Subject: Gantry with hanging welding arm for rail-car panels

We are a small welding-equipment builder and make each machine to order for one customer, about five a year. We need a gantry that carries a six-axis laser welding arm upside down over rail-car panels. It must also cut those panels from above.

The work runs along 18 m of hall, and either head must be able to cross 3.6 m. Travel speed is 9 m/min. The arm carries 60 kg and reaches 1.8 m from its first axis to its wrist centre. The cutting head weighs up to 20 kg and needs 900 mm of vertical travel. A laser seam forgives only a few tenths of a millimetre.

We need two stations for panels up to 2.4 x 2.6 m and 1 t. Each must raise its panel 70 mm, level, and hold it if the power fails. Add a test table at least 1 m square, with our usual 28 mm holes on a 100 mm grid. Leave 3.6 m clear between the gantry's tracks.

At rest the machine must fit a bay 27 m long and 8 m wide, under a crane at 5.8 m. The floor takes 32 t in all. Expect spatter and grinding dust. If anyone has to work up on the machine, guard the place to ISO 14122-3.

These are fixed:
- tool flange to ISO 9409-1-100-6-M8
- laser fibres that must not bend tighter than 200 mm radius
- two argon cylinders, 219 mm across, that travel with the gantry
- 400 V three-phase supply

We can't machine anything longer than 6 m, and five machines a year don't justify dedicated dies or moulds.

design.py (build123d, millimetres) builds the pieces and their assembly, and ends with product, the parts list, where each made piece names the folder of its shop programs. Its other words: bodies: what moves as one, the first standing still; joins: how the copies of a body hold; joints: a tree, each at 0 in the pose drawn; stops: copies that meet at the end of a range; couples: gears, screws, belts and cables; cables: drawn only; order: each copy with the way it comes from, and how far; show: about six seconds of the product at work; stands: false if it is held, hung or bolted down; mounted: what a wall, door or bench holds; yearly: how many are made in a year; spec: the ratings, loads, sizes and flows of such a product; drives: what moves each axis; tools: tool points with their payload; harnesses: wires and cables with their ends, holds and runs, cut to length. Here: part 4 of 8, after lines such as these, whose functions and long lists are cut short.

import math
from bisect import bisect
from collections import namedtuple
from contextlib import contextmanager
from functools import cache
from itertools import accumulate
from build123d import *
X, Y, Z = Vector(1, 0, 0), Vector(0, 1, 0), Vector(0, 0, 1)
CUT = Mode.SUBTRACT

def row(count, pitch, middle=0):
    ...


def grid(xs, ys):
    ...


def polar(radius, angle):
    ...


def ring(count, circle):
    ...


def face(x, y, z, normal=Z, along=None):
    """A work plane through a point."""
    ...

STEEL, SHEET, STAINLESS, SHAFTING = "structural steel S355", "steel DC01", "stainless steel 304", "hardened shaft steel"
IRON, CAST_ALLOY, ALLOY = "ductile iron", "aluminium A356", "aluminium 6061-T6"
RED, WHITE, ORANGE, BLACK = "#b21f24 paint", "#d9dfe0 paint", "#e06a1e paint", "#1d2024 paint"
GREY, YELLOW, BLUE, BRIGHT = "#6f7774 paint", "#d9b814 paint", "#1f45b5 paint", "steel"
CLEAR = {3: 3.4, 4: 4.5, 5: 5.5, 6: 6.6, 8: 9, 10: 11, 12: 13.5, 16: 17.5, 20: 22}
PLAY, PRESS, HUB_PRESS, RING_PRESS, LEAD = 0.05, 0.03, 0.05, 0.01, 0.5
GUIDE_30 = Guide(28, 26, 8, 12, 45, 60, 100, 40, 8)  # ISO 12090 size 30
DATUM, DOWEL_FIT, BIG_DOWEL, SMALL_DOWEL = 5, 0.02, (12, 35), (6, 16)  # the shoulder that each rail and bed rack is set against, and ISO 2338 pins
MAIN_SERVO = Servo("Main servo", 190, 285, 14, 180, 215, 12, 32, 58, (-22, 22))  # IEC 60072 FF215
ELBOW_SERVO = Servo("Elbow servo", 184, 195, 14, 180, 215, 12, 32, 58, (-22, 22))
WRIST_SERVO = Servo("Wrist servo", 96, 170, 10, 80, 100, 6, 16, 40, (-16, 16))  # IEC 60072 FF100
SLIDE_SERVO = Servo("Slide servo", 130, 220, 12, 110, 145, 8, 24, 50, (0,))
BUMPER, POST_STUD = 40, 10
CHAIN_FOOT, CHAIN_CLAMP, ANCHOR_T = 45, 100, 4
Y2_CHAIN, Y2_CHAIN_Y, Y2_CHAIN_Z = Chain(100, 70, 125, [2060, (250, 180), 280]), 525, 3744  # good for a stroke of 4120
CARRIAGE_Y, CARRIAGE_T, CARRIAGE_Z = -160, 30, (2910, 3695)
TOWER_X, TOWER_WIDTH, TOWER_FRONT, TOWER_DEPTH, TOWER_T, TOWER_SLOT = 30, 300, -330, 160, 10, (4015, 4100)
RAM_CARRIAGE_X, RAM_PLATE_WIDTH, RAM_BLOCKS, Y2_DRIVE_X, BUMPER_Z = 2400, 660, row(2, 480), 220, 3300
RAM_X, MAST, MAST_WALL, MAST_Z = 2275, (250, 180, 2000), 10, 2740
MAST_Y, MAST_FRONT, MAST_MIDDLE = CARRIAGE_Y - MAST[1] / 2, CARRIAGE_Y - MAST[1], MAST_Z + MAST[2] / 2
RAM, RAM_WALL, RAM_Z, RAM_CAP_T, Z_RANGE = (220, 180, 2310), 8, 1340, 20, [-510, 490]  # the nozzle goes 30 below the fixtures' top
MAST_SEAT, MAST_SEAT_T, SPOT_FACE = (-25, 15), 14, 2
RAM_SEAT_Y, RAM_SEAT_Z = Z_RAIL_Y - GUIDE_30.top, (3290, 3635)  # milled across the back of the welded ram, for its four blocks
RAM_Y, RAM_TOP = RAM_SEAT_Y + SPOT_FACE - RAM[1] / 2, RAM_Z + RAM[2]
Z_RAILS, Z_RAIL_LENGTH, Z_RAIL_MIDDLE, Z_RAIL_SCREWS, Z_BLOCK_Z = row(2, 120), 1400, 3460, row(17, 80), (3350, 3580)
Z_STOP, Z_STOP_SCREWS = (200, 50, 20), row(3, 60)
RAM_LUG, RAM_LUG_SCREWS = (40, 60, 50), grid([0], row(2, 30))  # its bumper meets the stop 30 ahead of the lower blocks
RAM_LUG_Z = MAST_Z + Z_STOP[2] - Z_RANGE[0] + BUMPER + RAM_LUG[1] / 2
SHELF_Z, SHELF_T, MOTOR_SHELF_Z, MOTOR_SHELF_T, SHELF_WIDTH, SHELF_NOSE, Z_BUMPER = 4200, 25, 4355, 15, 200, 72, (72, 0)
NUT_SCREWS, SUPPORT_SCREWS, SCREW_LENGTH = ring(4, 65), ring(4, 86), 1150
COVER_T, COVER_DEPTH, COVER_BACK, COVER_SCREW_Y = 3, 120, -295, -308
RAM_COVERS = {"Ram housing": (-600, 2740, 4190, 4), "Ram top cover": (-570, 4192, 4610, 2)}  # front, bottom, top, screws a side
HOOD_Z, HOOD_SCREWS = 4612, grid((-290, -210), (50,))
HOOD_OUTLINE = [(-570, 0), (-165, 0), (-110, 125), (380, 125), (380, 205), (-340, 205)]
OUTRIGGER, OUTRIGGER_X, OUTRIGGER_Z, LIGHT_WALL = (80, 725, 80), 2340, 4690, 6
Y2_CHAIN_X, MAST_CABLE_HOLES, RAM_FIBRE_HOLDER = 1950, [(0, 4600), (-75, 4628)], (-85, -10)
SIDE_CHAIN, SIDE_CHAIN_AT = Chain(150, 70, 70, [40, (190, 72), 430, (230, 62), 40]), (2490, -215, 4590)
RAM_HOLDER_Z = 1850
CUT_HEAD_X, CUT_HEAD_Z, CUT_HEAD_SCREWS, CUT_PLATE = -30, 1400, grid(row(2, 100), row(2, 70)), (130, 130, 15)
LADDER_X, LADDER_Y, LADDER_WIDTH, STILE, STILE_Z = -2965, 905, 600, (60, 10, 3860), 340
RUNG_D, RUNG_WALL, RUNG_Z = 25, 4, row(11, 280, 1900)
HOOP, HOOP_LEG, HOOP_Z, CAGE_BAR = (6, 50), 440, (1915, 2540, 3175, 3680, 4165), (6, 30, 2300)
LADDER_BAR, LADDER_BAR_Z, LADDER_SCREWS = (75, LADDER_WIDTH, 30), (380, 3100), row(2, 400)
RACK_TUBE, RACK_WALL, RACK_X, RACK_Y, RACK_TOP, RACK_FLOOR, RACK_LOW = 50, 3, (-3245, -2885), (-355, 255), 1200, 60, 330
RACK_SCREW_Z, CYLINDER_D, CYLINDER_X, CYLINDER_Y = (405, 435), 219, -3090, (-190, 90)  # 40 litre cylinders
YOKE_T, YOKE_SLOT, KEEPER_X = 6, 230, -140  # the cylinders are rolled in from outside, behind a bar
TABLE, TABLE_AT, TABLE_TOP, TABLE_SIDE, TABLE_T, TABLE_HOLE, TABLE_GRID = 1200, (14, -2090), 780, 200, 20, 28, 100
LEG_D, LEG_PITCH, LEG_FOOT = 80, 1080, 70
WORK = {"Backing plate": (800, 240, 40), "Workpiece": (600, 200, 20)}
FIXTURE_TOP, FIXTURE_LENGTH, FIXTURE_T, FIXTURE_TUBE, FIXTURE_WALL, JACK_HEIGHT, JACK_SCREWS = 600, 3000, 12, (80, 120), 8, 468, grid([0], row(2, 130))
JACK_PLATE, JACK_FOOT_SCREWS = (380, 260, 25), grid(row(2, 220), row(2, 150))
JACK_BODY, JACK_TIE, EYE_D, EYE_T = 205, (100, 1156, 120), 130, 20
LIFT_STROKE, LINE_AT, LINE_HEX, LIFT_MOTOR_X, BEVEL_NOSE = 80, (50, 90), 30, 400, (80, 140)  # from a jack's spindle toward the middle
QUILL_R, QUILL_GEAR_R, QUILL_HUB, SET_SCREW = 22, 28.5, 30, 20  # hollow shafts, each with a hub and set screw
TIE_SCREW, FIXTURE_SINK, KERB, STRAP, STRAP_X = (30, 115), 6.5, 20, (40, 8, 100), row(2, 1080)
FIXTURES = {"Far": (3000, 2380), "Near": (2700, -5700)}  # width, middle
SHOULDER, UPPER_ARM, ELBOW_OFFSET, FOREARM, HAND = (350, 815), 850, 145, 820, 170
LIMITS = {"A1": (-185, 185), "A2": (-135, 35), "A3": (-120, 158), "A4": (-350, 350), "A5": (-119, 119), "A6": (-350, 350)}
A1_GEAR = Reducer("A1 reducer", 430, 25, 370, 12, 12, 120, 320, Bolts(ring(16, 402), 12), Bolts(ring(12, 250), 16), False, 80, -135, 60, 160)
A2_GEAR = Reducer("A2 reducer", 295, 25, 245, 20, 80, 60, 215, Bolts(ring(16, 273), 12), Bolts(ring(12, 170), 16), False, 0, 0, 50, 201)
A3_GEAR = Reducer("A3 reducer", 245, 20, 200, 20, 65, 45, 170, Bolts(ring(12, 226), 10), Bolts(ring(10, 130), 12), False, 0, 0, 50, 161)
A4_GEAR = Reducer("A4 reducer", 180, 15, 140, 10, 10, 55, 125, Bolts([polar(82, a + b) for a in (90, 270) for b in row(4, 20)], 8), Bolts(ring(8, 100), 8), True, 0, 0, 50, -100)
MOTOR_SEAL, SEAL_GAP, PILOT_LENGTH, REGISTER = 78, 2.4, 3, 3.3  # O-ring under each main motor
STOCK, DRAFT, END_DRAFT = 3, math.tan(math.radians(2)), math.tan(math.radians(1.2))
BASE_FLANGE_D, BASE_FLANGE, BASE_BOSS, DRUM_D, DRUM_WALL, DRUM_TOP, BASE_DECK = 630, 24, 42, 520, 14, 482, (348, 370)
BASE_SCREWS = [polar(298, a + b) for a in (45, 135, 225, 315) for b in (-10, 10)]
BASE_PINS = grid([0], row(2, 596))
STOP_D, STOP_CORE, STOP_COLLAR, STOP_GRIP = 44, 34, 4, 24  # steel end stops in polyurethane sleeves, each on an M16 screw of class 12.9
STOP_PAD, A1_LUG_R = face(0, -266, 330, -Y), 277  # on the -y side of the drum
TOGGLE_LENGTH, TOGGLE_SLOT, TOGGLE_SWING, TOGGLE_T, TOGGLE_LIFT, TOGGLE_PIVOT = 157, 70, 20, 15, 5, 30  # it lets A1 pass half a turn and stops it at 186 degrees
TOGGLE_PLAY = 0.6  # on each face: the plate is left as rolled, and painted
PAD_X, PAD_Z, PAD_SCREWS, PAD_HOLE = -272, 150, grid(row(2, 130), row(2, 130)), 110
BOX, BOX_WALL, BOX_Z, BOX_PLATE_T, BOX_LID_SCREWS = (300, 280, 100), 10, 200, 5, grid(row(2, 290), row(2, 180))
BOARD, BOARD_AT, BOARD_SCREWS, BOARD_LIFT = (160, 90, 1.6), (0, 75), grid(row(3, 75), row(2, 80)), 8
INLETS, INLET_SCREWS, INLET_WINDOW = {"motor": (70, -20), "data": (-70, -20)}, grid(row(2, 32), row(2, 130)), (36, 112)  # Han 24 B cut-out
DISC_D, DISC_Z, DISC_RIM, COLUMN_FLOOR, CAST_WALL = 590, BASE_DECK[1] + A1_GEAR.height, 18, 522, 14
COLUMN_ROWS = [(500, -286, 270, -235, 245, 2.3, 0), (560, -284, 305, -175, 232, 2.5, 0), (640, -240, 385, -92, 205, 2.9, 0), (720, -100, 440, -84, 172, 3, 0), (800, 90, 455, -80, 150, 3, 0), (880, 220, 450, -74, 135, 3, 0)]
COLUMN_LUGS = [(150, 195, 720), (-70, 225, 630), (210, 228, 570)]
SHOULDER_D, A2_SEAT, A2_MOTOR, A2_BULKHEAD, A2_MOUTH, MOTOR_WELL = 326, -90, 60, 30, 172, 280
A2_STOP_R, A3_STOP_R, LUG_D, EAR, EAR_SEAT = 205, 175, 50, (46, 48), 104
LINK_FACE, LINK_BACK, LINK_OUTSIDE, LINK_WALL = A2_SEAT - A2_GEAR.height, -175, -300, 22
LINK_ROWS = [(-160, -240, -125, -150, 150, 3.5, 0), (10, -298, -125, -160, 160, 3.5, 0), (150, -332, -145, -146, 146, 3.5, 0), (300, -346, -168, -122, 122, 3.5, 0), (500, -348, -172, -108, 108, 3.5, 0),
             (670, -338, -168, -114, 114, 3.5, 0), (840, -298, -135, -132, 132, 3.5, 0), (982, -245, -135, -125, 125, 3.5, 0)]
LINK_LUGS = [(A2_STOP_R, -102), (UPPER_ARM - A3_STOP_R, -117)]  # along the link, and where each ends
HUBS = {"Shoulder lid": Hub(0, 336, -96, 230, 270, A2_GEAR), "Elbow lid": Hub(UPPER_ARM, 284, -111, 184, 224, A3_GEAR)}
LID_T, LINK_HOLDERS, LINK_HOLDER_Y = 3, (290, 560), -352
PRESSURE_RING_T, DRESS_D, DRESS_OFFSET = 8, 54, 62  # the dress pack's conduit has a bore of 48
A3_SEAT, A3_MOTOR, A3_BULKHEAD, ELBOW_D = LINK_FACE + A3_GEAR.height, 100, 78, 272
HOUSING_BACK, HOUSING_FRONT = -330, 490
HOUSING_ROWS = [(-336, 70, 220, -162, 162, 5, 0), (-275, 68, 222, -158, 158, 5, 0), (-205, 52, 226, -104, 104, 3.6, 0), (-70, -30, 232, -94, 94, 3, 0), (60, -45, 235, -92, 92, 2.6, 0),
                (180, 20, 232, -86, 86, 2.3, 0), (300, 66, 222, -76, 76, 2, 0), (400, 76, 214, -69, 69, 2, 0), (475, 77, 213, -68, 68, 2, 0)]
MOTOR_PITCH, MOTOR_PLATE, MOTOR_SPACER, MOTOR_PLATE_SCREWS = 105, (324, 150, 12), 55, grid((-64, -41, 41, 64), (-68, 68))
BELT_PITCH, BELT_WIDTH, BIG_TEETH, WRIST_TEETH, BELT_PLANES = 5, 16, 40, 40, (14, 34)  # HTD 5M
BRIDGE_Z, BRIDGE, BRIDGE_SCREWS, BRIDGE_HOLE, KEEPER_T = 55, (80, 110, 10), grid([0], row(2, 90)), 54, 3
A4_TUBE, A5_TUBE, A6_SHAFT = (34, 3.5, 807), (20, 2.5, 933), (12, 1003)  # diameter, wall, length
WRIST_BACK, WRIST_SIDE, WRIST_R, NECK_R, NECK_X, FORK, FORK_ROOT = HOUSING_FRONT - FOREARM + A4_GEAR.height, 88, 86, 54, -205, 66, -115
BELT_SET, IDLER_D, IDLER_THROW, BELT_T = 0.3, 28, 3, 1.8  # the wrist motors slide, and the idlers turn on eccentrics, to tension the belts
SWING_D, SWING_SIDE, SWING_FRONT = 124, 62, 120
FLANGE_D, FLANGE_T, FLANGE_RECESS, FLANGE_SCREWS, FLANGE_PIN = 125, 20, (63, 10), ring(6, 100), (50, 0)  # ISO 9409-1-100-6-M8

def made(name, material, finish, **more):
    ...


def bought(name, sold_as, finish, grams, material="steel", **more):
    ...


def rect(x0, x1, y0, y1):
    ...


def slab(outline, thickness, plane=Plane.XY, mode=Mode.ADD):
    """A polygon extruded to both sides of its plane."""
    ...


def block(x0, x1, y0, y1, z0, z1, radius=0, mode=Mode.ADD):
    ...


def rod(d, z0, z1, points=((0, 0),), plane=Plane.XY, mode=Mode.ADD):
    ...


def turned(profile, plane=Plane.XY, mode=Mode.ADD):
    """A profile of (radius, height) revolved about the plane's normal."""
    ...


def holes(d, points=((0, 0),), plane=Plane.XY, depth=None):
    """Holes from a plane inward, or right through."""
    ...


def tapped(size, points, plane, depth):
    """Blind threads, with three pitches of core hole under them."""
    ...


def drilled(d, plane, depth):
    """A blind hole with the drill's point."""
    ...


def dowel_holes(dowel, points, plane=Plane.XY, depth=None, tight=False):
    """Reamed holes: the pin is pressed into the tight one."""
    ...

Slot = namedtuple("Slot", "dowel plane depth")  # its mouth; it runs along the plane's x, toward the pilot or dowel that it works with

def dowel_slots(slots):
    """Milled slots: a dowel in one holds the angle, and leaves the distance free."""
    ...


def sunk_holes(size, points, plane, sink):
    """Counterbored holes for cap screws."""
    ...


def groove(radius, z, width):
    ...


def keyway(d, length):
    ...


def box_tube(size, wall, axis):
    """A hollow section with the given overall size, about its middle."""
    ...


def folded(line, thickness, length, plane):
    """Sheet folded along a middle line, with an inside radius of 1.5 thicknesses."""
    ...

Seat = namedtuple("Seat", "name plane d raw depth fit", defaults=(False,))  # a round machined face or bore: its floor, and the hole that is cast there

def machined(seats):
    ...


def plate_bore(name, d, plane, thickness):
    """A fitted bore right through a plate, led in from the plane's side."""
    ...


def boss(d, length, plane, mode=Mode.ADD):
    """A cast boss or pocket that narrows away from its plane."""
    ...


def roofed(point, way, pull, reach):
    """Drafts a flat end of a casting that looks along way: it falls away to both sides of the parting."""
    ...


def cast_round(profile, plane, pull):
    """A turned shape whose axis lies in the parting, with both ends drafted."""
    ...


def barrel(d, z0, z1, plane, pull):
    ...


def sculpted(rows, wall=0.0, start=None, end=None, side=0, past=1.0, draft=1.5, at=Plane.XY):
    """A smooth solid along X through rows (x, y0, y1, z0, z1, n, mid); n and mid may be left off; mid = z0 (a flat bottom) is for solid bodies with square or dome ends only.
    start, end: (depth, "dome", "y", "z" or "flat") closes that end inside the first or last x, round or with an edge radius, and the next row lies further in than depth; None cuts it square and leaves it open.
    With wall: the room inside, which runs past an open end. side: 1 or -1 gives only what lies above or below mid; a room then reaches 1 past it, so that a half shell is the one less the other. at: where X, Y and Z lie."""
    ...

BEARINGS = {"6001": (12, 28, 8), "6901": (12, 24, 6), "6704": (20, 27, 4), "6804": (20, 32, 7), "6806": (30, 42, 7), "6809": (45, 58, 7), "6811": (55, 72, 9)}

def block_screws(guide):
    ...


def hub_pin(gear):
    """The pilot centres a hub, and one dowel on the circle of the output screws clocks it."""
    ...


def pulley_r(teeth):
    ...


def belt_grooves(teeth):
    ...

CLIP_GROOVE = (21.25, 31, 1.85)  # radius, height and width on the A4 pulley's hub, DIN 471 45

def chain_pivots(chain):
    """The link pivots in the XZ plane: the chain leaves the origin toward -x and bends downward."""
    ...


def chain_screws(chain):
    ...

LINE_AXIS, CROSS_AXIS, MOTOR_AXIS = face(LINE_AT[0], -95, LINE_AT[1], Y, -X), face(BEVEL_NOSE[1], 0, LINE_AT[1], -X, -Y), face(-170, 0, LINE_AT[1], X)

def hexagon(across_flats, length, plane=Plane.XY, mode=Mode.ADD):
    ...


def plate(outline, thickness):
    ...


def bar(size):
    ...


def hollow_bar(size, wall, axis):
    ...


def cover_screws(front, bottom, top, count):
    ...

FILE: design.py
# Both registers are bored and faced in line on the welded mast, from its rail seats.
SHELF_SEATS = [Seat("support face", face(0, 0, SHELF_T / 2 - SPOT_FACE), 106, 62, SPOT_FACE), plate_bore("support register", 70, face(0, 0, SHELF_T / 2 - SPOT_FACE), SHELF_T - SPOT_FACE)._replace(raw=62)]
MOTOR_SHELF_SEATS = [plate_bore("motor register", SLIDE_SERVO.pilot, face(0, 0, MOTOR_SHELF_T / 2), MOTOR_SHELF_T)._replace(raw=102)]


def shelf(thickness, seats, screws):
    with BuildPart() as part:
        slab(rect(-SHELF_WIDTH / 2, SHELF_WIDTH / 2, -SHELF_NOSE, MAST_FRONT - RAM_Y), thickness)
        machined(seats)
        holes(8, screws)
    return part.part


@made("Bearing shelf", STEEL, RED)
def make_bearing_shelf():
    return shelf(SHELF_T, SHELF_SEATS, SUPPORT_SCREWS + [Z_BUMPER])


@made("Motor shelf", STEEL, RED)
def make_motor_shelf():
    with BuildPart() as part:
        add(shelf(MOTOR_SHELF_T, MOTOR_SHELF_SEATS, ring(4, SLIDE_SERVO.circle)))
        holes(POST_STUD, [RAM_FIBRE_HOLDER])
    return part.part


@made("Ram stop", STEEL, "blackened steel")
def make_ram_stop():
    with BuildPart() as part:
        Box(*Z_STOP)
        holes(8, grid(Z_STOP_SCREWS, [0]), Plane.XZ)
    return part.part


@made("Ram", STEEL, RED)
def make_ram():
    middle = RAM_Z + RAM[2] / 2
    screws = [(x + u, z + v - middle) for x, z in grid(Z_RAILS, Z_BLOCK_Z) for u, v in block_screws(GUIDE_30)] + [(x, RAM_LUG_Z + z - middle) for x, z in RAM_LUG_SCREWS]
    with BuildPart() as part:
        box_tube(RAM, RAM_WALL, "Z")
        block(-RAM[0] / 2, RAM[0] / 2, RAM[1] / 2 - SPOT_FACE, RAM[1] / 2, RAM_SEAT_Z[0] - middle, RAM_SEAT_Z[1] - middle, mode=CUT)
        holes(CLEAR[8], screws, Plane.XZ)
        holes(15, screws, face(0, -RAM[1] / 2, 0, -Y), RAM_WALL)
        holes(8, CUT_HEAD_SCREWS + [(0, RAM_HOLDER_Z - CUT_HEAD_Z)], face(CUT_HEAD_X, -RAM[1] / 2, CUT_HEAD_Z - middle, -Y), RAM_WALL)
    return part.part


RAM_LUG_FOOT = face(0, -RAM_LUG[1] / 2, RAM_LUG[2] - BUMPER / 2, -Y)


@made("Ram lug", STEEL, "blackened steel")
def make_ram_lug():
    with BuildPart() as part:
        Box(*RAM_LUG, align=(Align.CENTER, Align.CENTER, Align.MIN))
        tapped(8, RAM_LUG_SCREWS, face(0, 0, 0, -Z), 15)
        tapped(8, [(0, 0)], RAM_LUG_FOOT, 15)
    return part.part


@made("Ram cap", STEEL, RED)
def make_ram_cap():
    with BuildPart() as part:
        block(-RAM[0] / 2, RAM[0] / 2, -RAM[1] / 2, RAM[1] / 2, 0, RAM_CAP_T, 2 * RAM_WALL)
        holes(51)  # the nut is lined up with the screw before it is tightened
        holes(8, NUT_SCREWS)
    return part.part


@made("Cutting head plate", ALLOY, "black anodised aluminium")
def make_cutting_head_plate():
    with BuildPart() as part:
        slab([(-CUT_PLATE[0] / 2 - 15, -60), (CUT_PLATE[0] / 2 + 15, -60), (CUT_PLATE[0] / 2 + 15, 100), (35, 380), (-35, 380), (-CUT_PLATE[0] / 2 - 15, 100)], CUT_PLATE[2])
        holes(CLEAR[8], CUT_HEAD_SCREWS)
    return part.part


COVER_FOLD = [(side * (MAST[0] + COVER_T) / 2, y) for side, y in ((-1, COVER_DEPTH), (-1, COVER_T / 2), (1, COVER_T / 2), (1, COVER_DEPTH))]


def cover_front(front, bottom, top, count):
    with BuildPart() as part:
        folded(COVER_FOLD, COVER_T, top - bottom, Plane.XY)
    return part.part


def cover_side(front, bottom, top, count):
    with BuildPart() as part:
        slab(rect(front + COVER_DEPTH, COVER_BACK, 0, top - bottom), COVER_T)
        holes(CLEAR[6], grid([COVER_SCREW_Y], cover_screws(front, bottom, top, count)), face(0, -bottom, 0))
    return part.part


@made("Ram housing", SHEET, RED)
def make_ram_housing():
    return cover_front(*RAM_COVERS["Ram housing"])


@made("Ram housing side", SHEET, RED)
def make_ram_housing_side():
    return cover_side(*RAM_COVERS["Ram housing"])


@made("Ram top cover", SHEET, RED)
def make_ram_top_cover():
    return cover_front(*RAM_COVERS["Ram top cover"])


@made("Ram top cover side", SHEET, RED)
def make_ram_top_cover_side():
    return cover_side(*RAM_COVERS["Ram top cover"])


@made("Hood cheek", SHEET, RED)
def make_hood_cheek():
    with BuildPart() as part:
        slab(HOOD_OUTLINE, COVER_T)
        holes(CLEAR[6], HOOD_SCREWS)
    return part.part


HOOD_FOLD = [(-520, 34), (HOOD_OUTLINE[5][0] + 1, HOOD_OUTLINE[5][1] - COVER_T / 2), (HOOD_OUTLINE[4][0], HOOD_OUTLINE[4][1] - COVER_T / 2)]


@made("Hood roof", SHEET, RED)
def make_hood_roof():
    with BuildPart() as part:
        folded(HOOD_FOLD, COVER_T, MAST[0], Plane.YZ)
    return part.part


DROP_POST = (OUTRIGGER[0], OUTRIGGER[2], OUTRIGGER_Z - OUTRIGGER[2] / 2 - Y2_CHAIN_Z + Y2_CHAIN.height / 2)


@made("Outrigger", STEEL, RED)
def make_outrigger():
    with BuildPart() as part:
        box_tube(OUTRIGGER, LIGHT_WALL, "Y")
        holes(8, [(0, 60)], face(0, 0, -OUTRIGGER[2] / 2, -Z), LIGHT_WALL)
    return part.part


@made("Drop post", STEEL, RED)
def make_drop_post():
    with BuildPart() as part:
        box_tube(DROP_POST, LIGHT_WALL, "Z")
        holes(8, plane=face(0, -DROP_POST[1] / 2, 0, -Y), depth=LIGHT_WALL)
    return part.part


@made("Drop foot", STEEL, RED)
def make_drop_foot():
    with BuildPart() as part:
        slab(rect(0, OUTRIGGER_X - Y2_CHAIN_X + 55, -55, 55), TOWER_T)
        holes(6, chain_screws(Y2_CHAIN))
        holes(8, [(CHAIN_CLAMP, 0)])
    return part.part


@made("Chain shelf", STEEL, RED)
def make_chain_shelf():
    with BuildPart() as part:
        slab(rect(0, SIDE_CHAIN_AT[0] - RAM_X - MAST[0] / 2, -68, 68), TOWER_T)
        holes(6, chain_screws(SIDE_CHAIN))
    return part.part


LAST_PIVOT = chain_pivots(SIDE_CHAIN)[-2]
SIDE_CHAIN_END = (SIDE_CHAIN_AT[0] - LAST_PIVOT.X - RAM_CARRIAGE_X - RAM_PLATE_WIDTH / 2, SIDE_CHAIN_AT[2] + LAST_PIVOT.Y - CARRIAGE_Z[1])  # from the corner of the carriage plate


@made("Chain stay", STEEL, "#2c3036 paint")
def make_chain_stay():
    x, z = SIDE_CHAIN_END
    with BuildPart() as part:
        slab([(-60, 0), (0, 0), (x + 22, z - 10), (x + 22, z + 22), (x - 22, z + 22)], TOWER_T)
        holes(16, [SIDE_CHAIN_END])
    return part.part


# ---------------------------------------------------------------- ladder and gas rack
@made("Ladder stile", STEEL, WHITE)
def make_ladder_stile():
    return bar(STILE)


@made("Ladder rung", STEEL, WHITE)
def make_ladder_rung():
    return round_tube(RUNG_D, RUNG_WALL, LADDER_WIDTH - 2 * STILE[1])


@made("Ladder bar", STEEL, WHITE)
def make_ladder_bar():
    with BuildPart() as part:
        Box(*LADDER_BAR)
        holes(CLEAR[10], grid(LADDER_SCREWS, [0]), Plane.YZ)
    return part.part


@made("Cage hoop", "mild steel S235", WHITE)
def make_cage_hoop():
    with BuildPart() as part:
        with BuildSketch():
            SlotCenterToCenter(2 * HOOP_LEG, LADDER_WIDTH + 2 * HOOP[0])
            SlotCenterToCenter(2 * HOOP_LEG, LADDER_WIDTH, mode=CUT)
            split(bisect_by=Plane.YZ, keep=Keep.BOTTOM)
        extrude(amount=HOOP[1] / 2, both=True)
    return part.part


@made("Cage bar", STEEL, WHITE)
def make_cage_bar():
    return bar(CAGE_BAR)


RACK_CROSS = (RACK_X[1] - RACK_X[0] - RACK_TUBE, RACK_TUBE, RACK_TUBE)


@made("Rack post", STEEL, RED)
def make_rack_post():
    return hollow_bar((RACK_TUBE, RACK_TUBE, RACK_TOP - RACK_FLOOR), RACK_WALL, "Z")


@made("Rack hanger", STEEL, RED)
def make_rack_hanger():
    with BuildPart() as part:
        box_tube((RACK_TUBE, RACK_TUBE, RACK_TOP - RACK_LOW), RACK_WALL, "Z")
        holes(CLEAR[10], grid([0], RACK_SCREW_Z), face(0, 0, -(RACK_TOP + RACK_LOW) / 2, X))
    return part.part


@made("Rack rail", STEEL, RED)
def make_rack_rail():
    return hollow_bar(RACK_CROSS, RACK_WALL, "X")


@made("Rack tray", STEEL, RED)
def make_rack_tray():
    return plate(rect(RACK_X[0] - RACK_TUBE / 2 - CYLINDER_X, 115, RACK_Y[0] - RACK_TUBE / 2, RACK_Y[1] + RACK_TUBE / 2), 8)


@made("Rack yoke", STEEL, RED)
def make_rack_yoke():
    with BuildPart() as part:
        slab(rect(RACK_X[0] - RACK_TUBE / 2 - CYLINDER_X, RACK_X[1] + RACK_TUBE / 2 - CYLINDER_X, RACK_Y[0] - RACK_TUBE / 2, RACK_Y[1] + RACK_TUBE / 2), YOKE_T)
        with BuildSketch():
            with Locations(*grid([-YOKE_SLOT / 2], CYLINDER_Y)):
                SlotCenterToCenter(YOKE_SLOT, YOKE_SLOT)
        extrude(amount=YOKE_T, both=True, mode=CUT)
        holes(8, grid([KEEPER_X], RACK_Y))
    return part.part


@made("Rack keeper", STEEL, RED)
def make_rack_keeper():
    with BuildPart() as part:
        slab(rect(-RACK_TUBE / 2, RACK_TUBE / 2, RACK_Y[0] - RACK_TUBE / 2, RACK_Y[1] + RACK_TUBE / 2), YOKE_T)
        holes(CLEAR[8], grid([0], RACK_Y))
    return part.part


# ---------------------------------------------------------------- welding table and panel fixtures
@made("Table top", STEEL, "#a9b0ae paint")
def make_table_top():
    with BuildPart() as part:
        with BuildSketch():
            Rectangle(TABLE, TABLE)
            with GridLocations(TABLE_GRID, TABLE_GRID, 12, 12):
                Circle(TABLE_HOLE / 2 + 0.15, mode=CUT)
        extrude(amount=TABLE_T)
    return part.part


def table_side(length):
    with BuildPart() as part:
        slab(rect(-length / 2, length / 2, -TABLE_SIDE, -TABLE_T), 15)
        holes(TABLE_HOLE + 0.3, grid(row(12, TABLE_GRID), (-50, -150)) + grid(row(11, TABLE_GRID), [-100]))
    return part.part


@made("Table front", STEEL, GREY)
def make_table_front():
    return table_side(TABLE)


@made("Table side", STEEL, GREY)
def make_table_side():
    return table_side(TABLE - 30)


@made("Table leg", STEEL, YELLOW)
def make_table_leg():
    return round_tube(LEG_D, LIGHT_WALL, TABLE_TOP - 2 * TABLE_T - LEG_FOOT)


@made("Leg plug", STEEL, YELLOW)
def make_leg_plug():
    with BuildPart() as part:
        rod(LEG_D, 0, TABLE_T)
        holes(20)
    return part.part


@bought("Backing plate", "aluminium backing plate 800 x 240 x 40", "aluminium", 20700, "aluminium", prop=True)
def make_backing_plate():
    return bar(WORK["Backing plate"])


@bought("Workpiece", "aluminium test plate 600 x 200 x 20", "aluminium", 6500, "aluminium", prop=True)
def make_workpiece():
    return bar(WORK["Workpiece"])


FIXTURE_RIBS, JACK_Y = row(7, (FIXTURE_LENGTH - FIXTURE_TUBE[0]) / 6), row(2, FIXTURE_LENGTH - 300)


@made("Fixture rail", STEEL, YELLOW)
def make_fixture_rail():
    with BuildPart() as part:
        box_tube((FIXTURE_TUBE[0], FIXTURE_LENGTH, FIXTURE_TUBE[1]), FIXTURE_WALL, "Y")
        holes(8, [(0, y + v) for y in JACK_Y for _, v in JACK_SCREWS], face(0, 0, -FIXTURE_TUBE[1] / 2, -Z), FIXTURE_WALL)
        holes(6, grid([0], FIXTURE_RIBS), face(0, 0, FIXTURE_TUBE[1] / 2), FIXTURE_WALL)
    return part.part


@made("Side kerb", STEEL, YELLOW)
def make_side_kerb():
    return bar((KERB, FIXTURE_LENGTH, FIXTURE_T))


@made("Front kerb", STEEL, YELLOW)
def make_front_kerb():
    return bar((FIXTURES["Far"][0] - 2 * KERB, KERB - 2, FIXTURE_T))


@made("Fixture strap", STEEL, BLACK)
def make_fixture_strap():
    return bar(STRAP)


@made("Jack plate", STEEL, "#3d4745 paint")
def make_jack_plate():
    with BuildPart() as part:
        Box(*JACK_PLATE)
        holes(12, JACK_FOOT_SCREWS)
        holes(8, grid([LINE_AT[0] + TIE_SCREW[0]], row(2, 2 * TIE_SCREW[1])))
        holes(CLEAR[16], grid(row(2, 330), row(2, 210)))  # for the floor's anchors
    return part.part


TIE_SCREWS, LINE_LENGTH = grid([TIE_SCREW[0]], row(2, JACK_Y[1] - 2 * TIE_SCREW[1])), 2 * (JACK_Y[1] - LINE_AXIS.origin.Y + QUILL_HUB)


@made("Jack tie", STEEL, YELLOW)
def make_jack_tie():
    """Guards the line shaft."""
    with BuildPart() as part:
        box_tube(JACK_TIE, RACK_WALL, "Y")
        holes(CLEAR[8], TIE_SCREWS)
        holes(15, TIE_SCREWS + [(0, y) for _, y in TIE_SCREWS], face(0, 0, JACK_TIE[2] / 2), RACK_WALL)
    return part.part


def hex_bar(length):
    with BuildPart() as part:
        hexagon(LINE_HEX, length)
    return part.part


@made("Line shaft", "steel C45", BRIGHT)
def make_line_shaft():
    return hex_bar(LINE_LENGTH)


@made("Far lift shaft", "steel C45", BRIGHT)
def make_far_lift_shaft():
    return hex_bar(FIXTURES["Far"][0] - FIXTURE_TUBE[0] - 2 * BEVEL_NOSE[0] - 10)


@made("Near lift shaft", "steel C45", BRIGHT)
def make_near_lift_shaft():
    return hex_bar(FIXTURES["Near"][0] - FIXTURE_TUBE[0] - 2 * BEVEL_NOSE[0] - 10)


@made("Lifting eye", STEEL, BLACK)
def make_lifting_eye():
    with BuildPart() as part:
        slab(rect(0, EYE_D / 2, -40, 40), EYE_T)
        rod(EYE_D, -EYE_T / 2, EYE_T / 2, [(EYE_D / 2 + 2, 0)])
        holes(60, [(EYE_D / 2 + 2, 0)])
    return part.part


def fixture_strips(width):
    """The middles of the four top plates, and the screws across one."""
    return row(4, width / 4 - 10), row(2, width / 4 - 50)


def fixture_rib(width):
    middles, across_one = fixture_strips(width)
    with BuildPart() as part:
        box_tube((width - 2 * FIXTURE_TUBE[0], *FIXTURE_TUBE), LIGHT_WALL, "X")
        holes(6, [(x + u, 0) for x in middles for u in across_one][1:-1], face(0, 0, FIXTURE_TUBE[1] / 2), LIGHT_WALL)
    return part.part


def fixture_plate(width):
    with BuildPart() as part:
        Box(width / 4 - 12, FIXTURE_LENGTH - 40, FIXTURE_T)
        sunk_holes(6, grid(fixture_strips(width)[1], FIXTURE_RIBS), face(0, 0, FIXTURE_T / 2), FIXTURE_SINK)
    return part.part


@made("Far fixture rib", STEEL, WHITE)
def make_far_fixture_rib():
    return fixture_rib(FIXTURES["Far"][0])


@made("Near fixture rib", STEEL, WHITE)
def make_near_fixture_rib():
    return fixture_rib(FIXTURES["Near"][0])


@made("Far fixture plate", ALLOY, "#c9c07a anodised aluminium")
def make_far_fixture_plate():
    return fixture_plate(FIXTURES["Far"][0])


@made("Near fixture plate", ALLOY, "#c9c07a anodised aluminium")
def make_near_fixture_plate():
    return fixture_plate(FIXTURES["Near"][0])


# ---------------------------------------------------------------- mastering holes and end stops
# At A1 0, A2 -90, A3 90 and A4 to A6 0 the two holes of each joint lie side by side and take a two-pin gauge, which tells the resolver's turn
GAUGE_HOLE = (4.5, 5)
GAUGE_HOLES = {
    "Arm base": [face(257, 0, 465, X)],
    "Rotating column": [face(DISC_D / 2, 0, DISC_Z + 9, X), face(SHOULDER[0] + 161, -70, SHOULDER[1], X)],
    "Link arm": [face(168, -112, 0, X), face(-142, -127, UPPER_ARM, -X)],
    "Forearm": [face(-134, -85, 0, -X), face(HOUSING_FRONT - 10, 92, ELBOW_OFFSET, Y)],
    "Wrist housing": [face(WRIST_BACK + 6, 72, 0, Y), face(0, -77, 87)],
    "Swing housing": [face(0, -52, 64), face(100, 0, SWING_D / 2)],
    "Tool flange": [face(-FLANGE_D / 2, 0, FLANGE_T / 2, -X)]}


def gauge_holes(name):
    for plane in GAUGE_HOLES[name]:
        drilled(GAUGE_HOLE[0], plane, GAUGE_HOLE[1])


STOP_PROFILE = [(CLEAR[16] / 2, 0), (STOP_D / 2, 0), (STOP_D / 2, STOP_COLLAR), (STOP_CORE / 2, STOP_COLLAR), (STOP_CORE / 2, BUMPER - 1), (STOP_CORE / 2 - 1, BUMPER), (12.5, BUMPER), (12.5, STOP_GRIP), (CLEAR[16] / 2, STOP_GRIP)]
PIVOT_TOP = TOGGLE_LIFT + TOGGLE_T + TOGGLE_PLAY
PIVOT_PROFILE = [(CLEAR[16] / 2, 0), (STOP_D / 2, 0), (STOP_D / 2, TOGGLE_LIFT - TOGGLE_PLAY), (TOGGLE_PIVOT / 2, TOGGLE_LIFT - TOGGLE_PLAY), (TOGGLE_PIVOT / 2, PIVOT_TOP - LEAD), (TOGGLE_PIVOT / 2 - LEAD, PIVOT_TOP), (CLEAR[16] / 2, PIVOT_TOP)]


@made("Stop bush", "alloy steel 42CrMo4", "blackened steel")
def make_stop_bush():
    with BuildPart() as part:
        turned(STOP_PROFILE)
    return part.part


@made("Toggle pivot", "alloy steel 42CrMo4", "blackened steel")
def make_toggle_pivot():
    with BuildPart() as part:
        turned(PIVOT_PROFILE)
    return part.part


@made("Stop toggle", STEEL, BLACK)
def make_stop_toggle():
    """Hangs in the way of the column's stop screw, which swings it to either end of its slot."""
    half = TOGGLE_SWING - math.degrees(LEAD / TOGGLE_SLOT)
    arc = CenterArc((0, 0), TOGGLE_SLOT, 90 - half, 2 * half)
    flank = [(28, 0), (55, 50), (30, 105), (12, 140), (12, TOGGLE_LENGTH)]
    with BuildPart() as part:
        with BuildSketch():
            Circle(TOGGLE_PIVOT)
            Polygon(*flank, *[(-x, y) for x, y in reversed(flank)], align=None)
            SlotArc(arc, STOP_D + 40)
            SlotArc(arc, STOP_D + 2 * LEAD, mode=CUT)
            Circle(TOGGLE_PIVOT / 2 + 0.15, mode=CUT)
        extrude(amount=TOGGLE_T)
    return part.part

# ---------------------------------------------------------------- arm base
BASE_SEATS = [
    Seat("mounting face", face(0, 0, 0, -Z), BASE_FLANGE_D + 10, 450, STOCK),
    Seat("deck underside", face(0, 0, BASE_DECK[0], -Z), 290, 70, STOCK),
    Seat("deck", face(0, 0, BASE_DECK[1] + 5), 380, 70, STOCK),
    Seat("reducer register", face(0, 0, BASE_DECK[1]), A1_GEAR.output + 2 * PLAY, 70, 5, True),
    Seat("guard tube bore", face(0, 0, BASE_DECK[0] - 1), A1_GEAR.hollow - 2, 70, BASE_DECK[1] - BASE_DECK[0] + 1, True),
    *[Seat("screw seat", face(x, y, BASE_BOSS), 34, 0, STOCK) for x, y in BASE_SCREWS],
    Seat("box pad", face(PAD_X, 0, PAD_Z, -X), 246, 0, 9),
    Seat("cable hole", face(PAD_X + 36, 0, PAD_Z, -X), PAD_HOLE, 0, 36),
    Seat("stop pad", STOP_PAD.shift_origin(STOP_PAD.origin + Z * TOGGLE_SLOT / 2), 170, 0, 12),
]


@cache
def base_skin():
    r, rim = DRUM_D / 2, BASE_FLANGE_D / 2
    with BuildPart() as part:
        turned([(0, -STOCK), (rim, -STOCK), (rim - 1, BASE_FLANGE + 2), (r + 12, BASE_FLANGE + 2), (r + 5, BASE_FLANGE + 10), (r - 4, DRUM_TOP - 3), (r - 7, DRUM_TOP), (0, DRUM_TOP)])
        for x, y in BASE_SCREWS:
            boss(31.5, BASE_BOSS + STOCK - BASE_FLANGE, face(x, y, BASE_FLANGE))
        with BuildSketch(face(PAD_X + 33, 0, BASE_FLANGE)):
            RectangleRounded(80, 166, 6)
        with BuildSketch(face(PAD_X + 38, 0, PAD_Z + 85)):
            RectangleRounded(80, 156, 6)
        loft()
        with BuildSketch(face(0, -256, BASE_FLANGE)):
            RectangleRounded(42, 60, 6)
        with BuildSketch(face(0, -248, 430)):
            RectangleRounded(42, 44, 6)
        loft()  # rib for the stop of A1
    return part.part


@cache
def base_room():
    r, low, high = DRUM_D / 2 - DRUM_WALL, BASE_DECK[0] - STOCK, BASE_DECK[1] + 5 + STOCK
    with BuildPart() as part:
        turned([(0, -60), (228, -60), (230, -STOCK), (230, BASE_FLANGE), (r + 4, BASE_FLANGE + 22), (r - 1, low - 2), (r - 12, low + 9), (150, low + 9), (140, low), (35, low), (35, high), (180, high), (190, high - 8),
                (r - 12, high - 8), (r - 2, high + 2), (r - 4, DRUM_TOP), (r - 6, DRUM_TOP + 50), (0, DRUM_TOP + 50)])
    return part.part


@made("Arm base", IRON, BLACK)
def make_arm_base():
    with BuildPart() as part:
        add(base_skin())
        add(base_room(), mode=CUT)
        machined(BASE_SEATS)
        holes(CLEAR[16], BASE_SCREWS, face(0, 0, BASE_BOSS), BASE_BOSS)
        holes(CLEAR[16], A1_GEAR.output_bolts.points)
        holes(8, PAD_SCREWS, face(PAD_X, 0, PAD_Z, -X), 16)
        holes(6.8, PAD_SCREWS, face(PAD_X, 0, PAD_Z, -X), 20)
        dowel_holes(BIG_DOWEL, BASE_PINS, face(0, 0, 0, -Z), BASE_BOSS)
        holes(16, grid([0], (0, TOGGLE_SLOT)), STOP_PAD, 30)
        gauge_holes("Arm base")
    return part.part


GUARD_TUBE_PROFILE = [(35, 0), (48, 0), (48, 6), (39 + PRESS, 6), (39 + PRESS, 28), (38.5, 29), (38.5, 169), (37.5, 170), (36, 170), (34, 168), (34, 1)]


@made("Guard tube", "acetal (POM)", "black plastic")
def make_guard_tube():
    with BuildPart() as part:
        turned(GUARD_TUBE_PROFILE)
    return part.part


@made("Box back", STEEL, "#3d4745 paint")
def make_box_back():
    with BuildPart() as part:
        block(-BOX[0] / 2, BOX[0] / 2, -BOX[1] / 2, BOX[1] / 2, 0, BOX_PLATE_T, 2 * BOX_WALL)
        holes(PAD_HOLE, [(0, PAD_Z - BOX_Z)])
        holes(CLEAR[8], PAD_SCREWS, face(0, PAD_Z - BOX_Z, 0))
        holes(3, BOARD_SCREWS, face(*BOARD_AT, 0))
    return part.part


@made("Box wall", STEEL, "#3d4745 paint")
def make_box_wall():
    with BuildPart() as part:
        box_tube(BOX, BOX_WALL, "Z")
        tapped(5, BOX_LID_SCREWS, face(0, 0, BOX[2] / 2), 17)
    return part.part


@made("Box lid", STEEL, "#3d4745 paint")
def make_box_lid():
    with BuildPart() as part:
        with BuildSketch():
            RectangleRounded(BOX[0] + 6, BOX[1] + 6, 2 * BOX_WALL)
            with Locations(*INLETS.values()):
                RectangleRounded(*INLET_WINDOW, 3, mode=CUT)
        extrude(amount=BOX_PLATE_T)
        holes(CLEAR[5], BOX_LID_SCREWS)
        for x, y in INLETS.values():
            holes(4, INLET_SCREWS, face(x, y, 0))
    return part.part


@made("Resolver board", "FR4", "green")
def make_resolver_board():
    with BuildPart() as part:
        block(-BOARD[0] / 2, BOARD[0] / 2, -BOARD[1] / 2, BOARD[1] / 2, 0, BOARD[2])
        holes(3.2, BOARD_SCREWS)
    return part.part


# ---------------------------------------------------------------- rotating column
def stop_places(axis, radius, zero):
    """Where a joint's two bumpers stand, as (x, z) from its axis: a degree past the lug at each limit. zero: the lug's angle from +z toward +x at a joint value of 0."""
    past = math.degrees(2 * math.asin((LUG_D + BUMPER) / 4 / radius)) + 1
    sign = 1 if axis == "A2" else -1
    return [polar(radius, zero + sign * angle)[::-1] for angle in (LIMITS[axis][0] - past, LIMITS[axis][1] + past)]


def on_a2(y, way):
    return face(SHOULDER[0], y, SHOULDER[1], way)


def ear(centre, x, z, way, length):
    """The lug that carries a bumper, from the parting outward."""
    inward = (Vector(centre) - Vector(x, 0, z)).normalized()
    plane = Plane(Vector(x, 0, z) + inward * EAR[0] / 2, inward, way)
    ends = []
    for height in (0, length):
        with BuildSketch(plane.offset(height), mode=Mode.PRIVATE) as sketch:
            SlotCenterToCenter(EAR[0], EAR[1] - 2 * END_DRAFT * height)
        ends.append(sketch.sketch)
    loft(ends)


def motor_seats(axis, plane):
    """The register for a main motor's pilot, and under it the seat of its O-ring."""
    floor = PILOT_LENGTH + SEAL_GAP
    return [Seat(f"{axis} motor register", plane.offset(-REGISTER), MAIN_SERVO.pilot, 70, REGISTER, True), Seat("O-ring seat", plane.offset(-floor), MOTOR_SEAL + 6, 70, floor - REGISTER)]


def oil_ports(centre, radius, angles):
    """Planes on a round housing about y; the angles run from +z toward +x."""
    ways = [Vector(x, 0, z) for z, x in (polar(1, angle) for angle in angles)]
    return [Plane(Vector(centre) + way * radius, Y, way) for way in ways]


def oil_holes(ports):
    for plane in ports:
        holes(12, plane=plane, depth=18)
        holes(10.2, plane=plane, depth=48)


def oil_chamber(gear, plane, depth):
    """The core for the room behind a reducer, with its print."""
    r = gear.body / 2 - 2.5
    with BuildPart() as part:
        turned([(0, -depth), (r - 10, -depth), (r - 4, 6 - depth), (r, STOCK), (r - 2, 60), (0, 60)], plane)
    return part.part


A2_STOPS = [(SHOULDER[0] + x, SHOULDER[1] + z) for x, z in stop_places("A2", A2_STOP_R, 90)]
A1_MOTOR_FACE = face(A1_GEAR.offset, 0, COLUMN_FLOOR)
COLUMN_HOLDERS = {"lug": face(*COLUMN_LUGS[0], Y, X + Z), "rim": face(20, -268, DISC_Z + DISC_RIM - 2, Z, 2 * Y - X)}
A2_OIL = oil_ports((SHOULDER[0], -20, SHOULDER[1]), SHOULDER_D / 2, (0, 90))  # drain and filler
AXIS_HOLDER = face(84, 0, 812, -X, Z)
COLUMN_SEATS = [
    Seat("A1 flange face", face(0, 0, DISC_Z, -Z), DISC_D + 10, 70, STOCK),
    Seat("A1 register", face(0, 0, DISC_Z + A1_GEAR.spigot + 0.5, -Z), A1_GEAR.body, 70, A1_GEAR.spigot + 0.5, True),
    Seat("cable bore", face(0, 0, COLUMN_FLOOR + 4, -Z), A1_GEAR.hollow, 70, 24),
    Seat("input gear hole", face(A1_GEAR.offset, 0, COLUMN_FLOOR + 4, -Z), 70, 0, 24),
    Seat("O-ring seat", face(A1_GEAR.offset, 0, DISC_Z + A1_GEAR.back + SEAL_GAP, -Z), MOTOR_SEAL + 6, 70, SEAL_GAP - 0.5),
    Seat("A1 motor face", A1_MOTOR_FACE, 254, 70, STOCK),
    *motor_seats("A1", A1_MOTOR_FACE),
    *[Seat("holder seat", plane, 24, 0, 8) for plane in COLUMN_HOLDERS.values()],
    Seat("A2 flange face", on_a2(A2_SEAT, -Y), SHOULDER_D + 14, 225, STOCK),
    *[Seat("bumper seat", face(x, A2_SEAT, z, -Y), EAR_SEAT, 0, STOCK) for x, z in A2_STOPS],
    Seat("A2 register", on_a2(A2_SEAT + A2_GEAR.spigot + 1, -Y), A2_GEAR.body, 225, A2_GEAR.spigot + 1, True),
    Seat("input gear hole", on_a2(A2_BULKHEAD - 1, Y), 70, 0, A2_MOTOR - A2_BULKHEAD + 1 + STOCK),
    Seat("A2 motor face", on_a2(A2_MOTOR, Y), 254, 70, STOCK),
    *motor_seats("A2", on_a2(A2_MOTOR, Y)),
]
COLUMN_FRAME = Plane((0, 0, 0), Z, Y)


@cache
def column_skin():
    with BuildPart() as part:
        rod(DISC_D, DISC_Z - STOCK, DISC_Z + DISC_RIM + 8)
        roofed((0, 0, DISC_Z + DISC_RIM + 6), Z, Y, DISC_D / 2 + 5)
        add(sculpted(COLUMN_ROWS, at=COLUMN_FRAME))
        barrel(40, -50, 0, AXIS_HOLDER, Y)
        for x, y, z in COLUMN_LUGS:
            boss(LUG_D + 6, y - 100 + STOCK, face(x, 100, z, Y))
        for way, length, ear_length in ((Y, A2_MOUTH, 25), (-Y, STOCK - A2_SEAT, STOCK - A2_SEAT)):
            boss(SHOULDER_D, length, on_a2(0, way))
            for x, z in A2_STOPS:
                ear(on_a2(0, Y).origin, x, z, way, ear_length)
        boss(MOTOR_WELL + 8, A2_MOUTH + 50 - A2_MOTOR - STOCK, on_a2(A2_MOUTH + 50, -Y), CUT)
    return part.part


def column_chamber():
    return oil_chamber(A2_GEAR, on_a2(A2_SEAT, -Y), A2_BULKHEAD - A2_SEAT)


@cache
def column_openings():
    with BuildPart() as part:
        block(-341, 80, -146, 146, COLUMN_FLOOR + 14, 881, 70)  # well of the A1 motor
        for x, z, way in ((-340, 700, -X), (79, 700, X), (-130, 880, Z), (-130, COLUMN_FLOOR + 15, -Z)):
            roofed((x, 0, z), way, Y, 230)
        rod(DISC_D, DISC_Z - 72, DISC_Z - STOCK)  # cover core for the flange face
        roofed((0, 0, DISC_Z - 70), -Z, Y, DISC_D / 2 + 5)
        rod(70, DISC_Z - 10, COLUMN_FLOOR + 60)
        barrel(56, 230, 380, face(0, 0, 566, X), Y)  # sling hole
    return part.part


@cache
def column_room():
    with BuildPart() as part:
        add(sculpted(COLUMN_ROWS, CAST_WALL, at=COLUMN_FRAME))
        block(-400, 400, -400, 400, 400, COLUMN_FLOOR + STOCK, mode=CUT)
        rod(SHOULDER_D - 8, -300, 300, plane=on_a2(0, Y), mode=CUT)
        add(column_openings())
    return part.part


@made("Rotating column", IRON, ORANGE)
def make_rotating_column():
    with BuildPart() as part:
        add(column_skin())
        add([column_room(), column_chamber()], mode=CUT)
        machined(COLUMN_SEATS)
        tapped(12, A1_GEAR.case_bolts.points, face(0, 0, DISC_Z, -Z), 16.5)
        tapped(12, A2_GEAR.case_bolts.points, on_a2(A2_SEAT, -Y), 24)
        holes(12, ring(4, MAIN_SERVO.circle), A1_MOTOR_FACE, COLUMN_FLOOR - DISC_Z)
        tapped(12, ring(4, MAIN_SERVO.circle), on_a2(A2_MOTOR, Y), 18)
        oil_holes(A2_OIL)
        tapped(16, A2_STOPS, face(0, A2_SEAT, 0, -Y), 35)
        holes(16, [(0, -A1_LUG_R)], face(0, 0, DISC_Z, -Z), 30)
        gauge_holes("Rotating column")
        holes(POST_STUD, plane=COLUMN_HOLDERS["rim"], depth=DISC_RIM)
        for plane in (COLUMN_HOLDERS["lug"], AXIS_HOLDER):
            tapped(8, [(0, 0)], plane, 9)
    return part.part


# ---------------------------------------------------------------- link arm: A2 is its y axis, A3 lies along z
LINK_FRAME, LINK_ENDS = Plane((0, 0, 0), Z, -X), dict(start=(150, "y"), end=(125, "y"))
LINK_SEATS = [seat for hub in HUBS.values() for seat in (
    Seat("hub floor", face(0, LINK_FACE + 5, hub.z, Y), hub.gear.body + 6, 90, STOCK),
    Seat("output register", face(0, LINK_FACE, hub.z, Y), hub.gear.output, 90, 5, True),
    Seat("lid seat", face(0, LINK_OUTSIDE, hub.z, -Y), hub.lid + 8, hub.opening, 40),
    Seat("screw face", face(0, LINK_BACK, hub.z, -Y), hub.gear.output - 16, 90, STOCK))]
LINK_SEATS += [Seat("holder seat", face(0, LINK_HOLDER_Y, z, -Y), 56, 0, STOCK + 2) for z in LINK_HOLDERS]
LINK_SLOTS = [Slot(BIG_DOWEL, face(hub_pin(hub.gear)[0], LINK_FACE, hub.z, Y), LINK_FACE - LINK_BACK + LEAD) for hub in HUBS.values()]


def lid_screws(hub):
    return ring(6, hub.lid - 20)


@cache
def link_skin():
    with BuildPart() as part:
        add(sculpted(LINK_ROWS, at=LINK_FRAME, **LINK_ENDS))
        for hub in HUBS.values():
            r = hub.d / 2
            cast_round([(hub.lid / 2 + 1, LINK_OUTSIDE - 2 * STOCK), (r - 16, -255), (r - 4, -228), (r, -205), (r, hub.rim - 8), (r - 3, hub.rim - 5), (r - 3, hub.rim)], face(0, 0, hub.z, Y, Z), X)
        for z, end in LINK_LUGS:
            barrel(LUG_D, -190, end, face(0, 0, z, Y, Z), X)
        for z in LINK_HOLDERS:
            barrel(50, LINK_HOLDER_Y - STOCK, -330, face(0, 0, z, Y, Z), X)
    return part.part


@cache
def link_openings():
    with BuildPart() as part:
        for hub in HUBS.values():
            pocket, mouth = hub.gear.flange_d / 2 + 5, hub.opening / 2
            cast_round([(mouth, -385), (mouth, -268), (hub.d / 2 - 28, -225), (hub.d / 2 - 26, LINK_BACK - 12), (hub.d / 2 - 35, LINK_BACK - STOCK), (45, LINK_BACK - STOCK), (45, LINK_FACE + 5 + STOCK), (pocket, LINK_FACE + 5 + STOCK), (pocket, -45)], face(0, 0, hub.z, Y, Z), X)
    return part.part


@cache
def link_room():
    with BuildPart() as part:
        add(sculpted(LINK_ROWS[1:-1], LINK_WALL, at=LINK_FRAME))
        for hub in HUBS.values():
            rod(hub.d, LINK_BACK - STOCK - 2, 0, plane=face(0, 0, hub.z, Y), mode=CUT)
            rod(hub.lid + 4, -400, LINK_OUTSIDE + 24, plane=face(0, 0, hub.z, Y), mode=CUT)
        add(link_openings())
    return part.part


@made("Link arm", CAST_ALLOY, ORANGE)
def make_link_arm():
    with BuildPart() as part:
        add(link_skin())
        add(link_room(), mode=CUT)
        machined(LINK_SEATS)
        for hub in HUBS.values():
            holes(CLEAR[hub.gear.output_bolts.size], hub.gear.output_bolts.points, face(0, LINK_FACE, hub.z, Y), LINK_FACE - LINK_BACK)
            tapped(6, lid_screws(hub), face(0, LINK_OUTSIDE, hub.z, -Y), 15)
        dowel_slots(LINK_SLOTS)
        gauge_holes("Link arm")
        tapped(8, grid([0], LINK_HOLDERS), face(0, LINK_HOLDER_Y, 0, -Y), 12)
    return part.part


def hub_lid(hub):
    with BuildPart() as part:
        rod(hub.lid, 0, LID_T)
        holes(CLEAR[6], lid_screws(hub))
    return part.part


@made("Shoulder lid", "aluminium 5052-H32", ORANGE)
def make_shoulder_lid():
    return hub_lid(HUBS["Shoulder lid"])


@made("Elbow lid", "aluminium 5052-H32", ORANGE)
def make_elbow_lid():
    return hub_lid(HUBS["Elbow lid"])


def pressure_ring(gear):
    """Spreads the preload of the class 12.9 screws over the casting, and covers the dowel's slot."""
    circle, outside = 2 * hub_pin(gear)[0], gear.output - 18
    with BuildPart() as part:
        rod(outside, 0, PRESSURE_RING_T)
        holes(2 * circle - outside - 14)
        holes(CLEAR[gear.output_bolts.size], gear.output_bolts.points)
    return part.part


@made("Shoulder ring", "wear steel 450 HB", "blackened steel")
def make_shoulder_ring():
    return pressure_ring(A2_GEAR)


@made("Elbow ring", "wear steel 450 HB", "blackened steel")
def make_elbow_ring():
    return pressure_ring(A3_GEAR)


# ---------------------------------------------------------------- forearm: A3 is its y axis
def on_a4(x, way):
    return face(x, 0, ELBOW_OFFSET, way)


A3_STOPS = stop_places("A3", A3_STOP_R, -90)
A3_OIL = oil_ports((0, -20, 0), ELBOW_D / 2, (160, 200))  # drain and filler
FOREARM_HOLDERS = {"side": face(380, -67, ELBOW_OFFSET, -Y), "front": face(150, 0, 230), "rear": face(-140, 0, 226)}
FOREARM_SEATS = [
    Seat("A3 flange face", face(0, A3_SEAT, 0, -Y), ELBOW_D + 14, 180, STOCK),
    *[Seat("bumper seat", face(x, A3_SEAT, z, -Y), EAR_SEAT, 0, STOCK) for x, z in A3_STOPS],
    Seat("A3 register", face(0, A3_SEAT + A3_GEAR.spigot + 1, 0, -Y), A3_GEAR.body, 180, A3_GEAR.spigot + 1, True),
    Seat("input gear hole", face(0, A3_BULKHEAD - 1, 0, Y), 70, 0, A3_MOTOR - A3_BULKHEAD + 1 + STOCK),
    Seat("A3 motor face", face(0, A3_MOTOR, 0, Y), ELBOW_D + 4, 70, STOCK),
    *motor_seats("A3", face(0, A3_MOTOR, 0, Y)),
    Seat("A4 flange face", on_a4(HOUSING_FRONT, X), A4_GEAR.flange_d + 14, 96, STOCK + 4),
    Seat("A4 register", on_a4(HOUSING_FRONT - A4_GEAR.spigot - 1, X), A4_GEAR.body, 96, A4_GEAR.spigot + 1, True),
    Seat("motor plate face", on_a4(HOUSING_BACK, -X), 350, 100, 2 * STOCK),
    *[Seat("holder seat", plane, 24, 0, 8) for plane in FOREARM_HOLDERS.values()],
]


@cache
def forearm_skin():
    with BuildPart() as part:
        add(sculpted(HOUSING_ROWS, at=Plane.XZ))
        r = A4_GEAR.flange_d / 2 + 2
        roofed((HOUSING_BACK - 5.5, 0, ELBOW_OFFSET), -X, Y, 170)
        cast_round([(60, -58), (r - 3, -26), (r, -22), (r, STOCK + 1)], face(HOUSING_FRONT, 0, ELBOW_OFFSET, X, Z), Y)
        turned([(0, 10), (ELBOW_D / 2 - 2, 10), (ELBOW_D / 2 - 14, A3_MOTOR + STOCK), (0, A3_MOTOR + STOCK)], face(0, 0, 0, Y))
        for way, length, ear_length in ((Y, 32, 25), (-Y, STOCK - A3_SEAT, STOCK - A3_SEAT)):
            boss(ELBOW_D, length, face(0, 0, 0, way))
            for x, z in A3_STOPS:
                ear((0, 0, 0), x, z, way, ear_length)
    return part.part


def forearm_chamber():
    return oil_chamber(A3_GEAR, face(0, A3_SEAT, 0, -Y), A3_BULKHEAD - A3_SEAT)


@cache
def forearm_openings():
    with BuildPart() as part:
        barrel(100, -40, 70, face(HOUSING_FRONT, 0, ELBOW_OFFSET, X, Z), Y)
    return part.part


@cache
def forearm_room():
    with BuildPart() as part:
        add(sculpted(HOUSING_ROWS, CAST_WALL, past=50, at=Plane.XZ))
        roofed((HOUSING_BACK - 55, 0, ELBOW_OFFSET), -X, Y, 170)
        rod(A3_GEAR.body + 28, -200, 200, plane=Plane.XZ, mode=CUT)  # wall of the oil chamber
        for z0, z1 in ((-200, -A3_MOTOR + 34), (-A3_SEAT - 34, 200)):
            rod(ELBOW_D - 16, z0, z1, plane=Plane.XZ, mode=CUT)  # rims for the flange screws
        add(forearm_openings())
    return part.part


@made("Forearm", CAST_ALLOY, ORANGE)
def make_forearm():
    with BuildPart() as part:
        add(forearm_skin())
        add([forearm_room(), forearm_chamber()], mode=CUT)
        machined(FOREARM_SEATS)
        tapped(10, A3_GEAR.case_bolts.points, face(0, A3_SEAT, 0, -Y), 23)
        tapped(12, ring(4, ELBOW_SERVO.circle), face(0, A3_MOTOR, 0, Y), 24)
        tapped(8, A4_GEAR.case_bolts.points, on_a4(HOUSING_FRONT, X), 17)
        tapped(6, MOTOR_PLATE_SCREWS, on_a4(HOUSING_BACK, -X), 15)
        tapped(16, A3_STOPS, face(0, A3_SEAT, 0, -Y), 35)
        gauge_holes("Forearm")
        oil_holes(A3_OIL)
        for key, plane in FOREARM_HOLDERS.items():
            holes(POST_STUD if key == "side" else 8, plane=plane, depth=20)
    return part.part


MOTOR_PLATE_SEATS = [plate_bore("motor register", WRIST_SERVO.pilot + (2 * BELT_SET if x else 0), face(x, 0, 0, -Z), MOTOR_PLATE[2]) for x in row(3, MOTOR_PITCH)]


@made("Motor plate", ALLOY, ORANGE)
def make_motor_plate():
    with BuildPart() as part:
        with BuildSketch():
            RectangleRounded(*MOTOR_PLATE[:2], 42)
        extrude(amount=MOTOR_PLATE[2])
        machined(MOTOR_PLATE_SEATS)
        for x in row(3, MOTOR_PITCH):
            holes(WRIST_SERVO.screw, ring(4, WRIST_SERVO.circle), face(x, 0, 0))
        holes(CLEAR[6], MOTOR_PLATE_SCREWS)
        holes(6, BRIDGE_SCREWS)
        holes(4.5, plane=face(11, MOTOR_PLATE[1] / 2, MOTOR_PLATE[2] / 2, Y), depth=42)  # a key reaches the A6 coupling's clamp screw
    return part.part


MOTOR_SPACER_PROFILE = [(40 + LEAD, 0), (55, 0), (56, 1), (56, MOTOR_SPACER), (40 - PLAY / 2, MOTOR_SPACER), (40 - PLAY / 2, MOTOR_SPACER + 2.5), (39.5, MOTOR_SPACER + 3), (30, MOTOR_SPACER + 3), (30, 4), (40, 4), (40, LEAD)]


@made("Motor spacer", ALLOY, BLACK)
def make_motor_spacer():
    with BuildPart() as part:
        turned(MOTOR_SPACER_PROFILE)
        holes(CLEAR[6], ring(4, WRIST_SERVO.circle))
    return part.part


PILLAR_PROFILE = rect(4, 7, 0, BRIDGE_Z - MOTOR_PLATE[2])


@made("Bridge pillar", STEEL, "zinc steel")
def make_bridge_pillar():
    with BuildPart() as part:
        turned(PILLAR_PROFILE)
    return part.part


BRIDGE_SEATS = [Seat("bearing seat", face(0, 0, BRIDGE[2] - BEARINGS["6809"][2]), BEARINGS["6809"][1] - RING_PRESS, BRIDGE_HOLE, BEARINGS["6809"][2], True)]


def bridge_plate(thickness, seats=()):
    with BuildPart() as part:
        with BuildSketch():
            RectangleRounded(*BRIDGE[:2], 25)
            Circle(BRIDGE_HOLE / 2, mode=CUT)
        extrude(amount=thickness)
        machined(seats)
        holes(CLEAR[6], BRIDGE_SCREWS)
    return part.part


@made("Bearing bridge", STEEL, BRIGHT)
def make_bearing_bridge():
    return bridge_plate(BRIDGE[2], BRIDGE_SEATS)


@made("Bearing keeper", STEEL, BRIGHT)
def make_bearing_keeper():
    return bridge_plate(KEEPER_T)


BIG_R, A4_BORE, A5_BORE = pulley_r(BIG_TEETH), (A4_TUBE[0] + PLAY) / 2, (A5_TUBE[0] + 2 * PLAY) / 2
PILOT_SEAT, PILOT_HUB, BRIDGE_HUB = (BEARINGS["6806"][1] - RING_PRESS) / 2, BEARINGS["6806"][0] / 2, BEARINGS["6809"][0] / 2
A4_PULLEY_PROFILE = [(PILOT_SEAT + LEAD, 0), (BIG_R, 0), (BIG_R, BELT_WIDTH), (24, BELT_WIDTH), (24, 24), (BRIDGE_HUB, 24), (BRIDGE_HUB, 37.5), (22, 38), (A4_BORE + LEAD, 38), (A4_BORE, 37.5), (A4_BORE, 11), (19, 11), (19, 7), (PILOT_SEAT, 7), (PILOT_SEAT, LEAD)]
A5_PULLEY_PROFILE = [(A5_BORE + LEAD, 0), (BIG_R, 0), (BIG_R, BELT_WIDTH), (17, BELT_WIDTH), (17, 20), (PILOT_HUB, 20), (PILOT_HUB, 26.5), (14.5, 27), (A5_BORE + LEAD, 27), (A5_BORE, 26.5), (A5_BORE, LEAD)]


@made("A4 pulley", "steel C45", BRIGHT)
def make_a4_pulley():
    with BuildPart() as part:
        turned(A4_PULLEY_PROFILE)
        groove(*CLIP_GROOVE)
        keyway(A4_TUBE[0], 38)
        belt_grooves(BIG_TEETH)
    return part.part


@made("A5 pulley", "steel C45", BRIGHT)
def make_a5_pulley():
    with BuildPart() as part:
        turned(A5_PULLEY_PROFILE)
        keyway(A5_TUBE[0], 27)
        belt_grooves(BIG_TEETH)
    return part.part


def round_tube(d, wall, length):
    with BuildPart() as part:
        with BuildSketch():
            Circle(d / 2)
            Circle(d / 2 - wall, mode=CUT)
        extrude(amount=length)
    return part.part
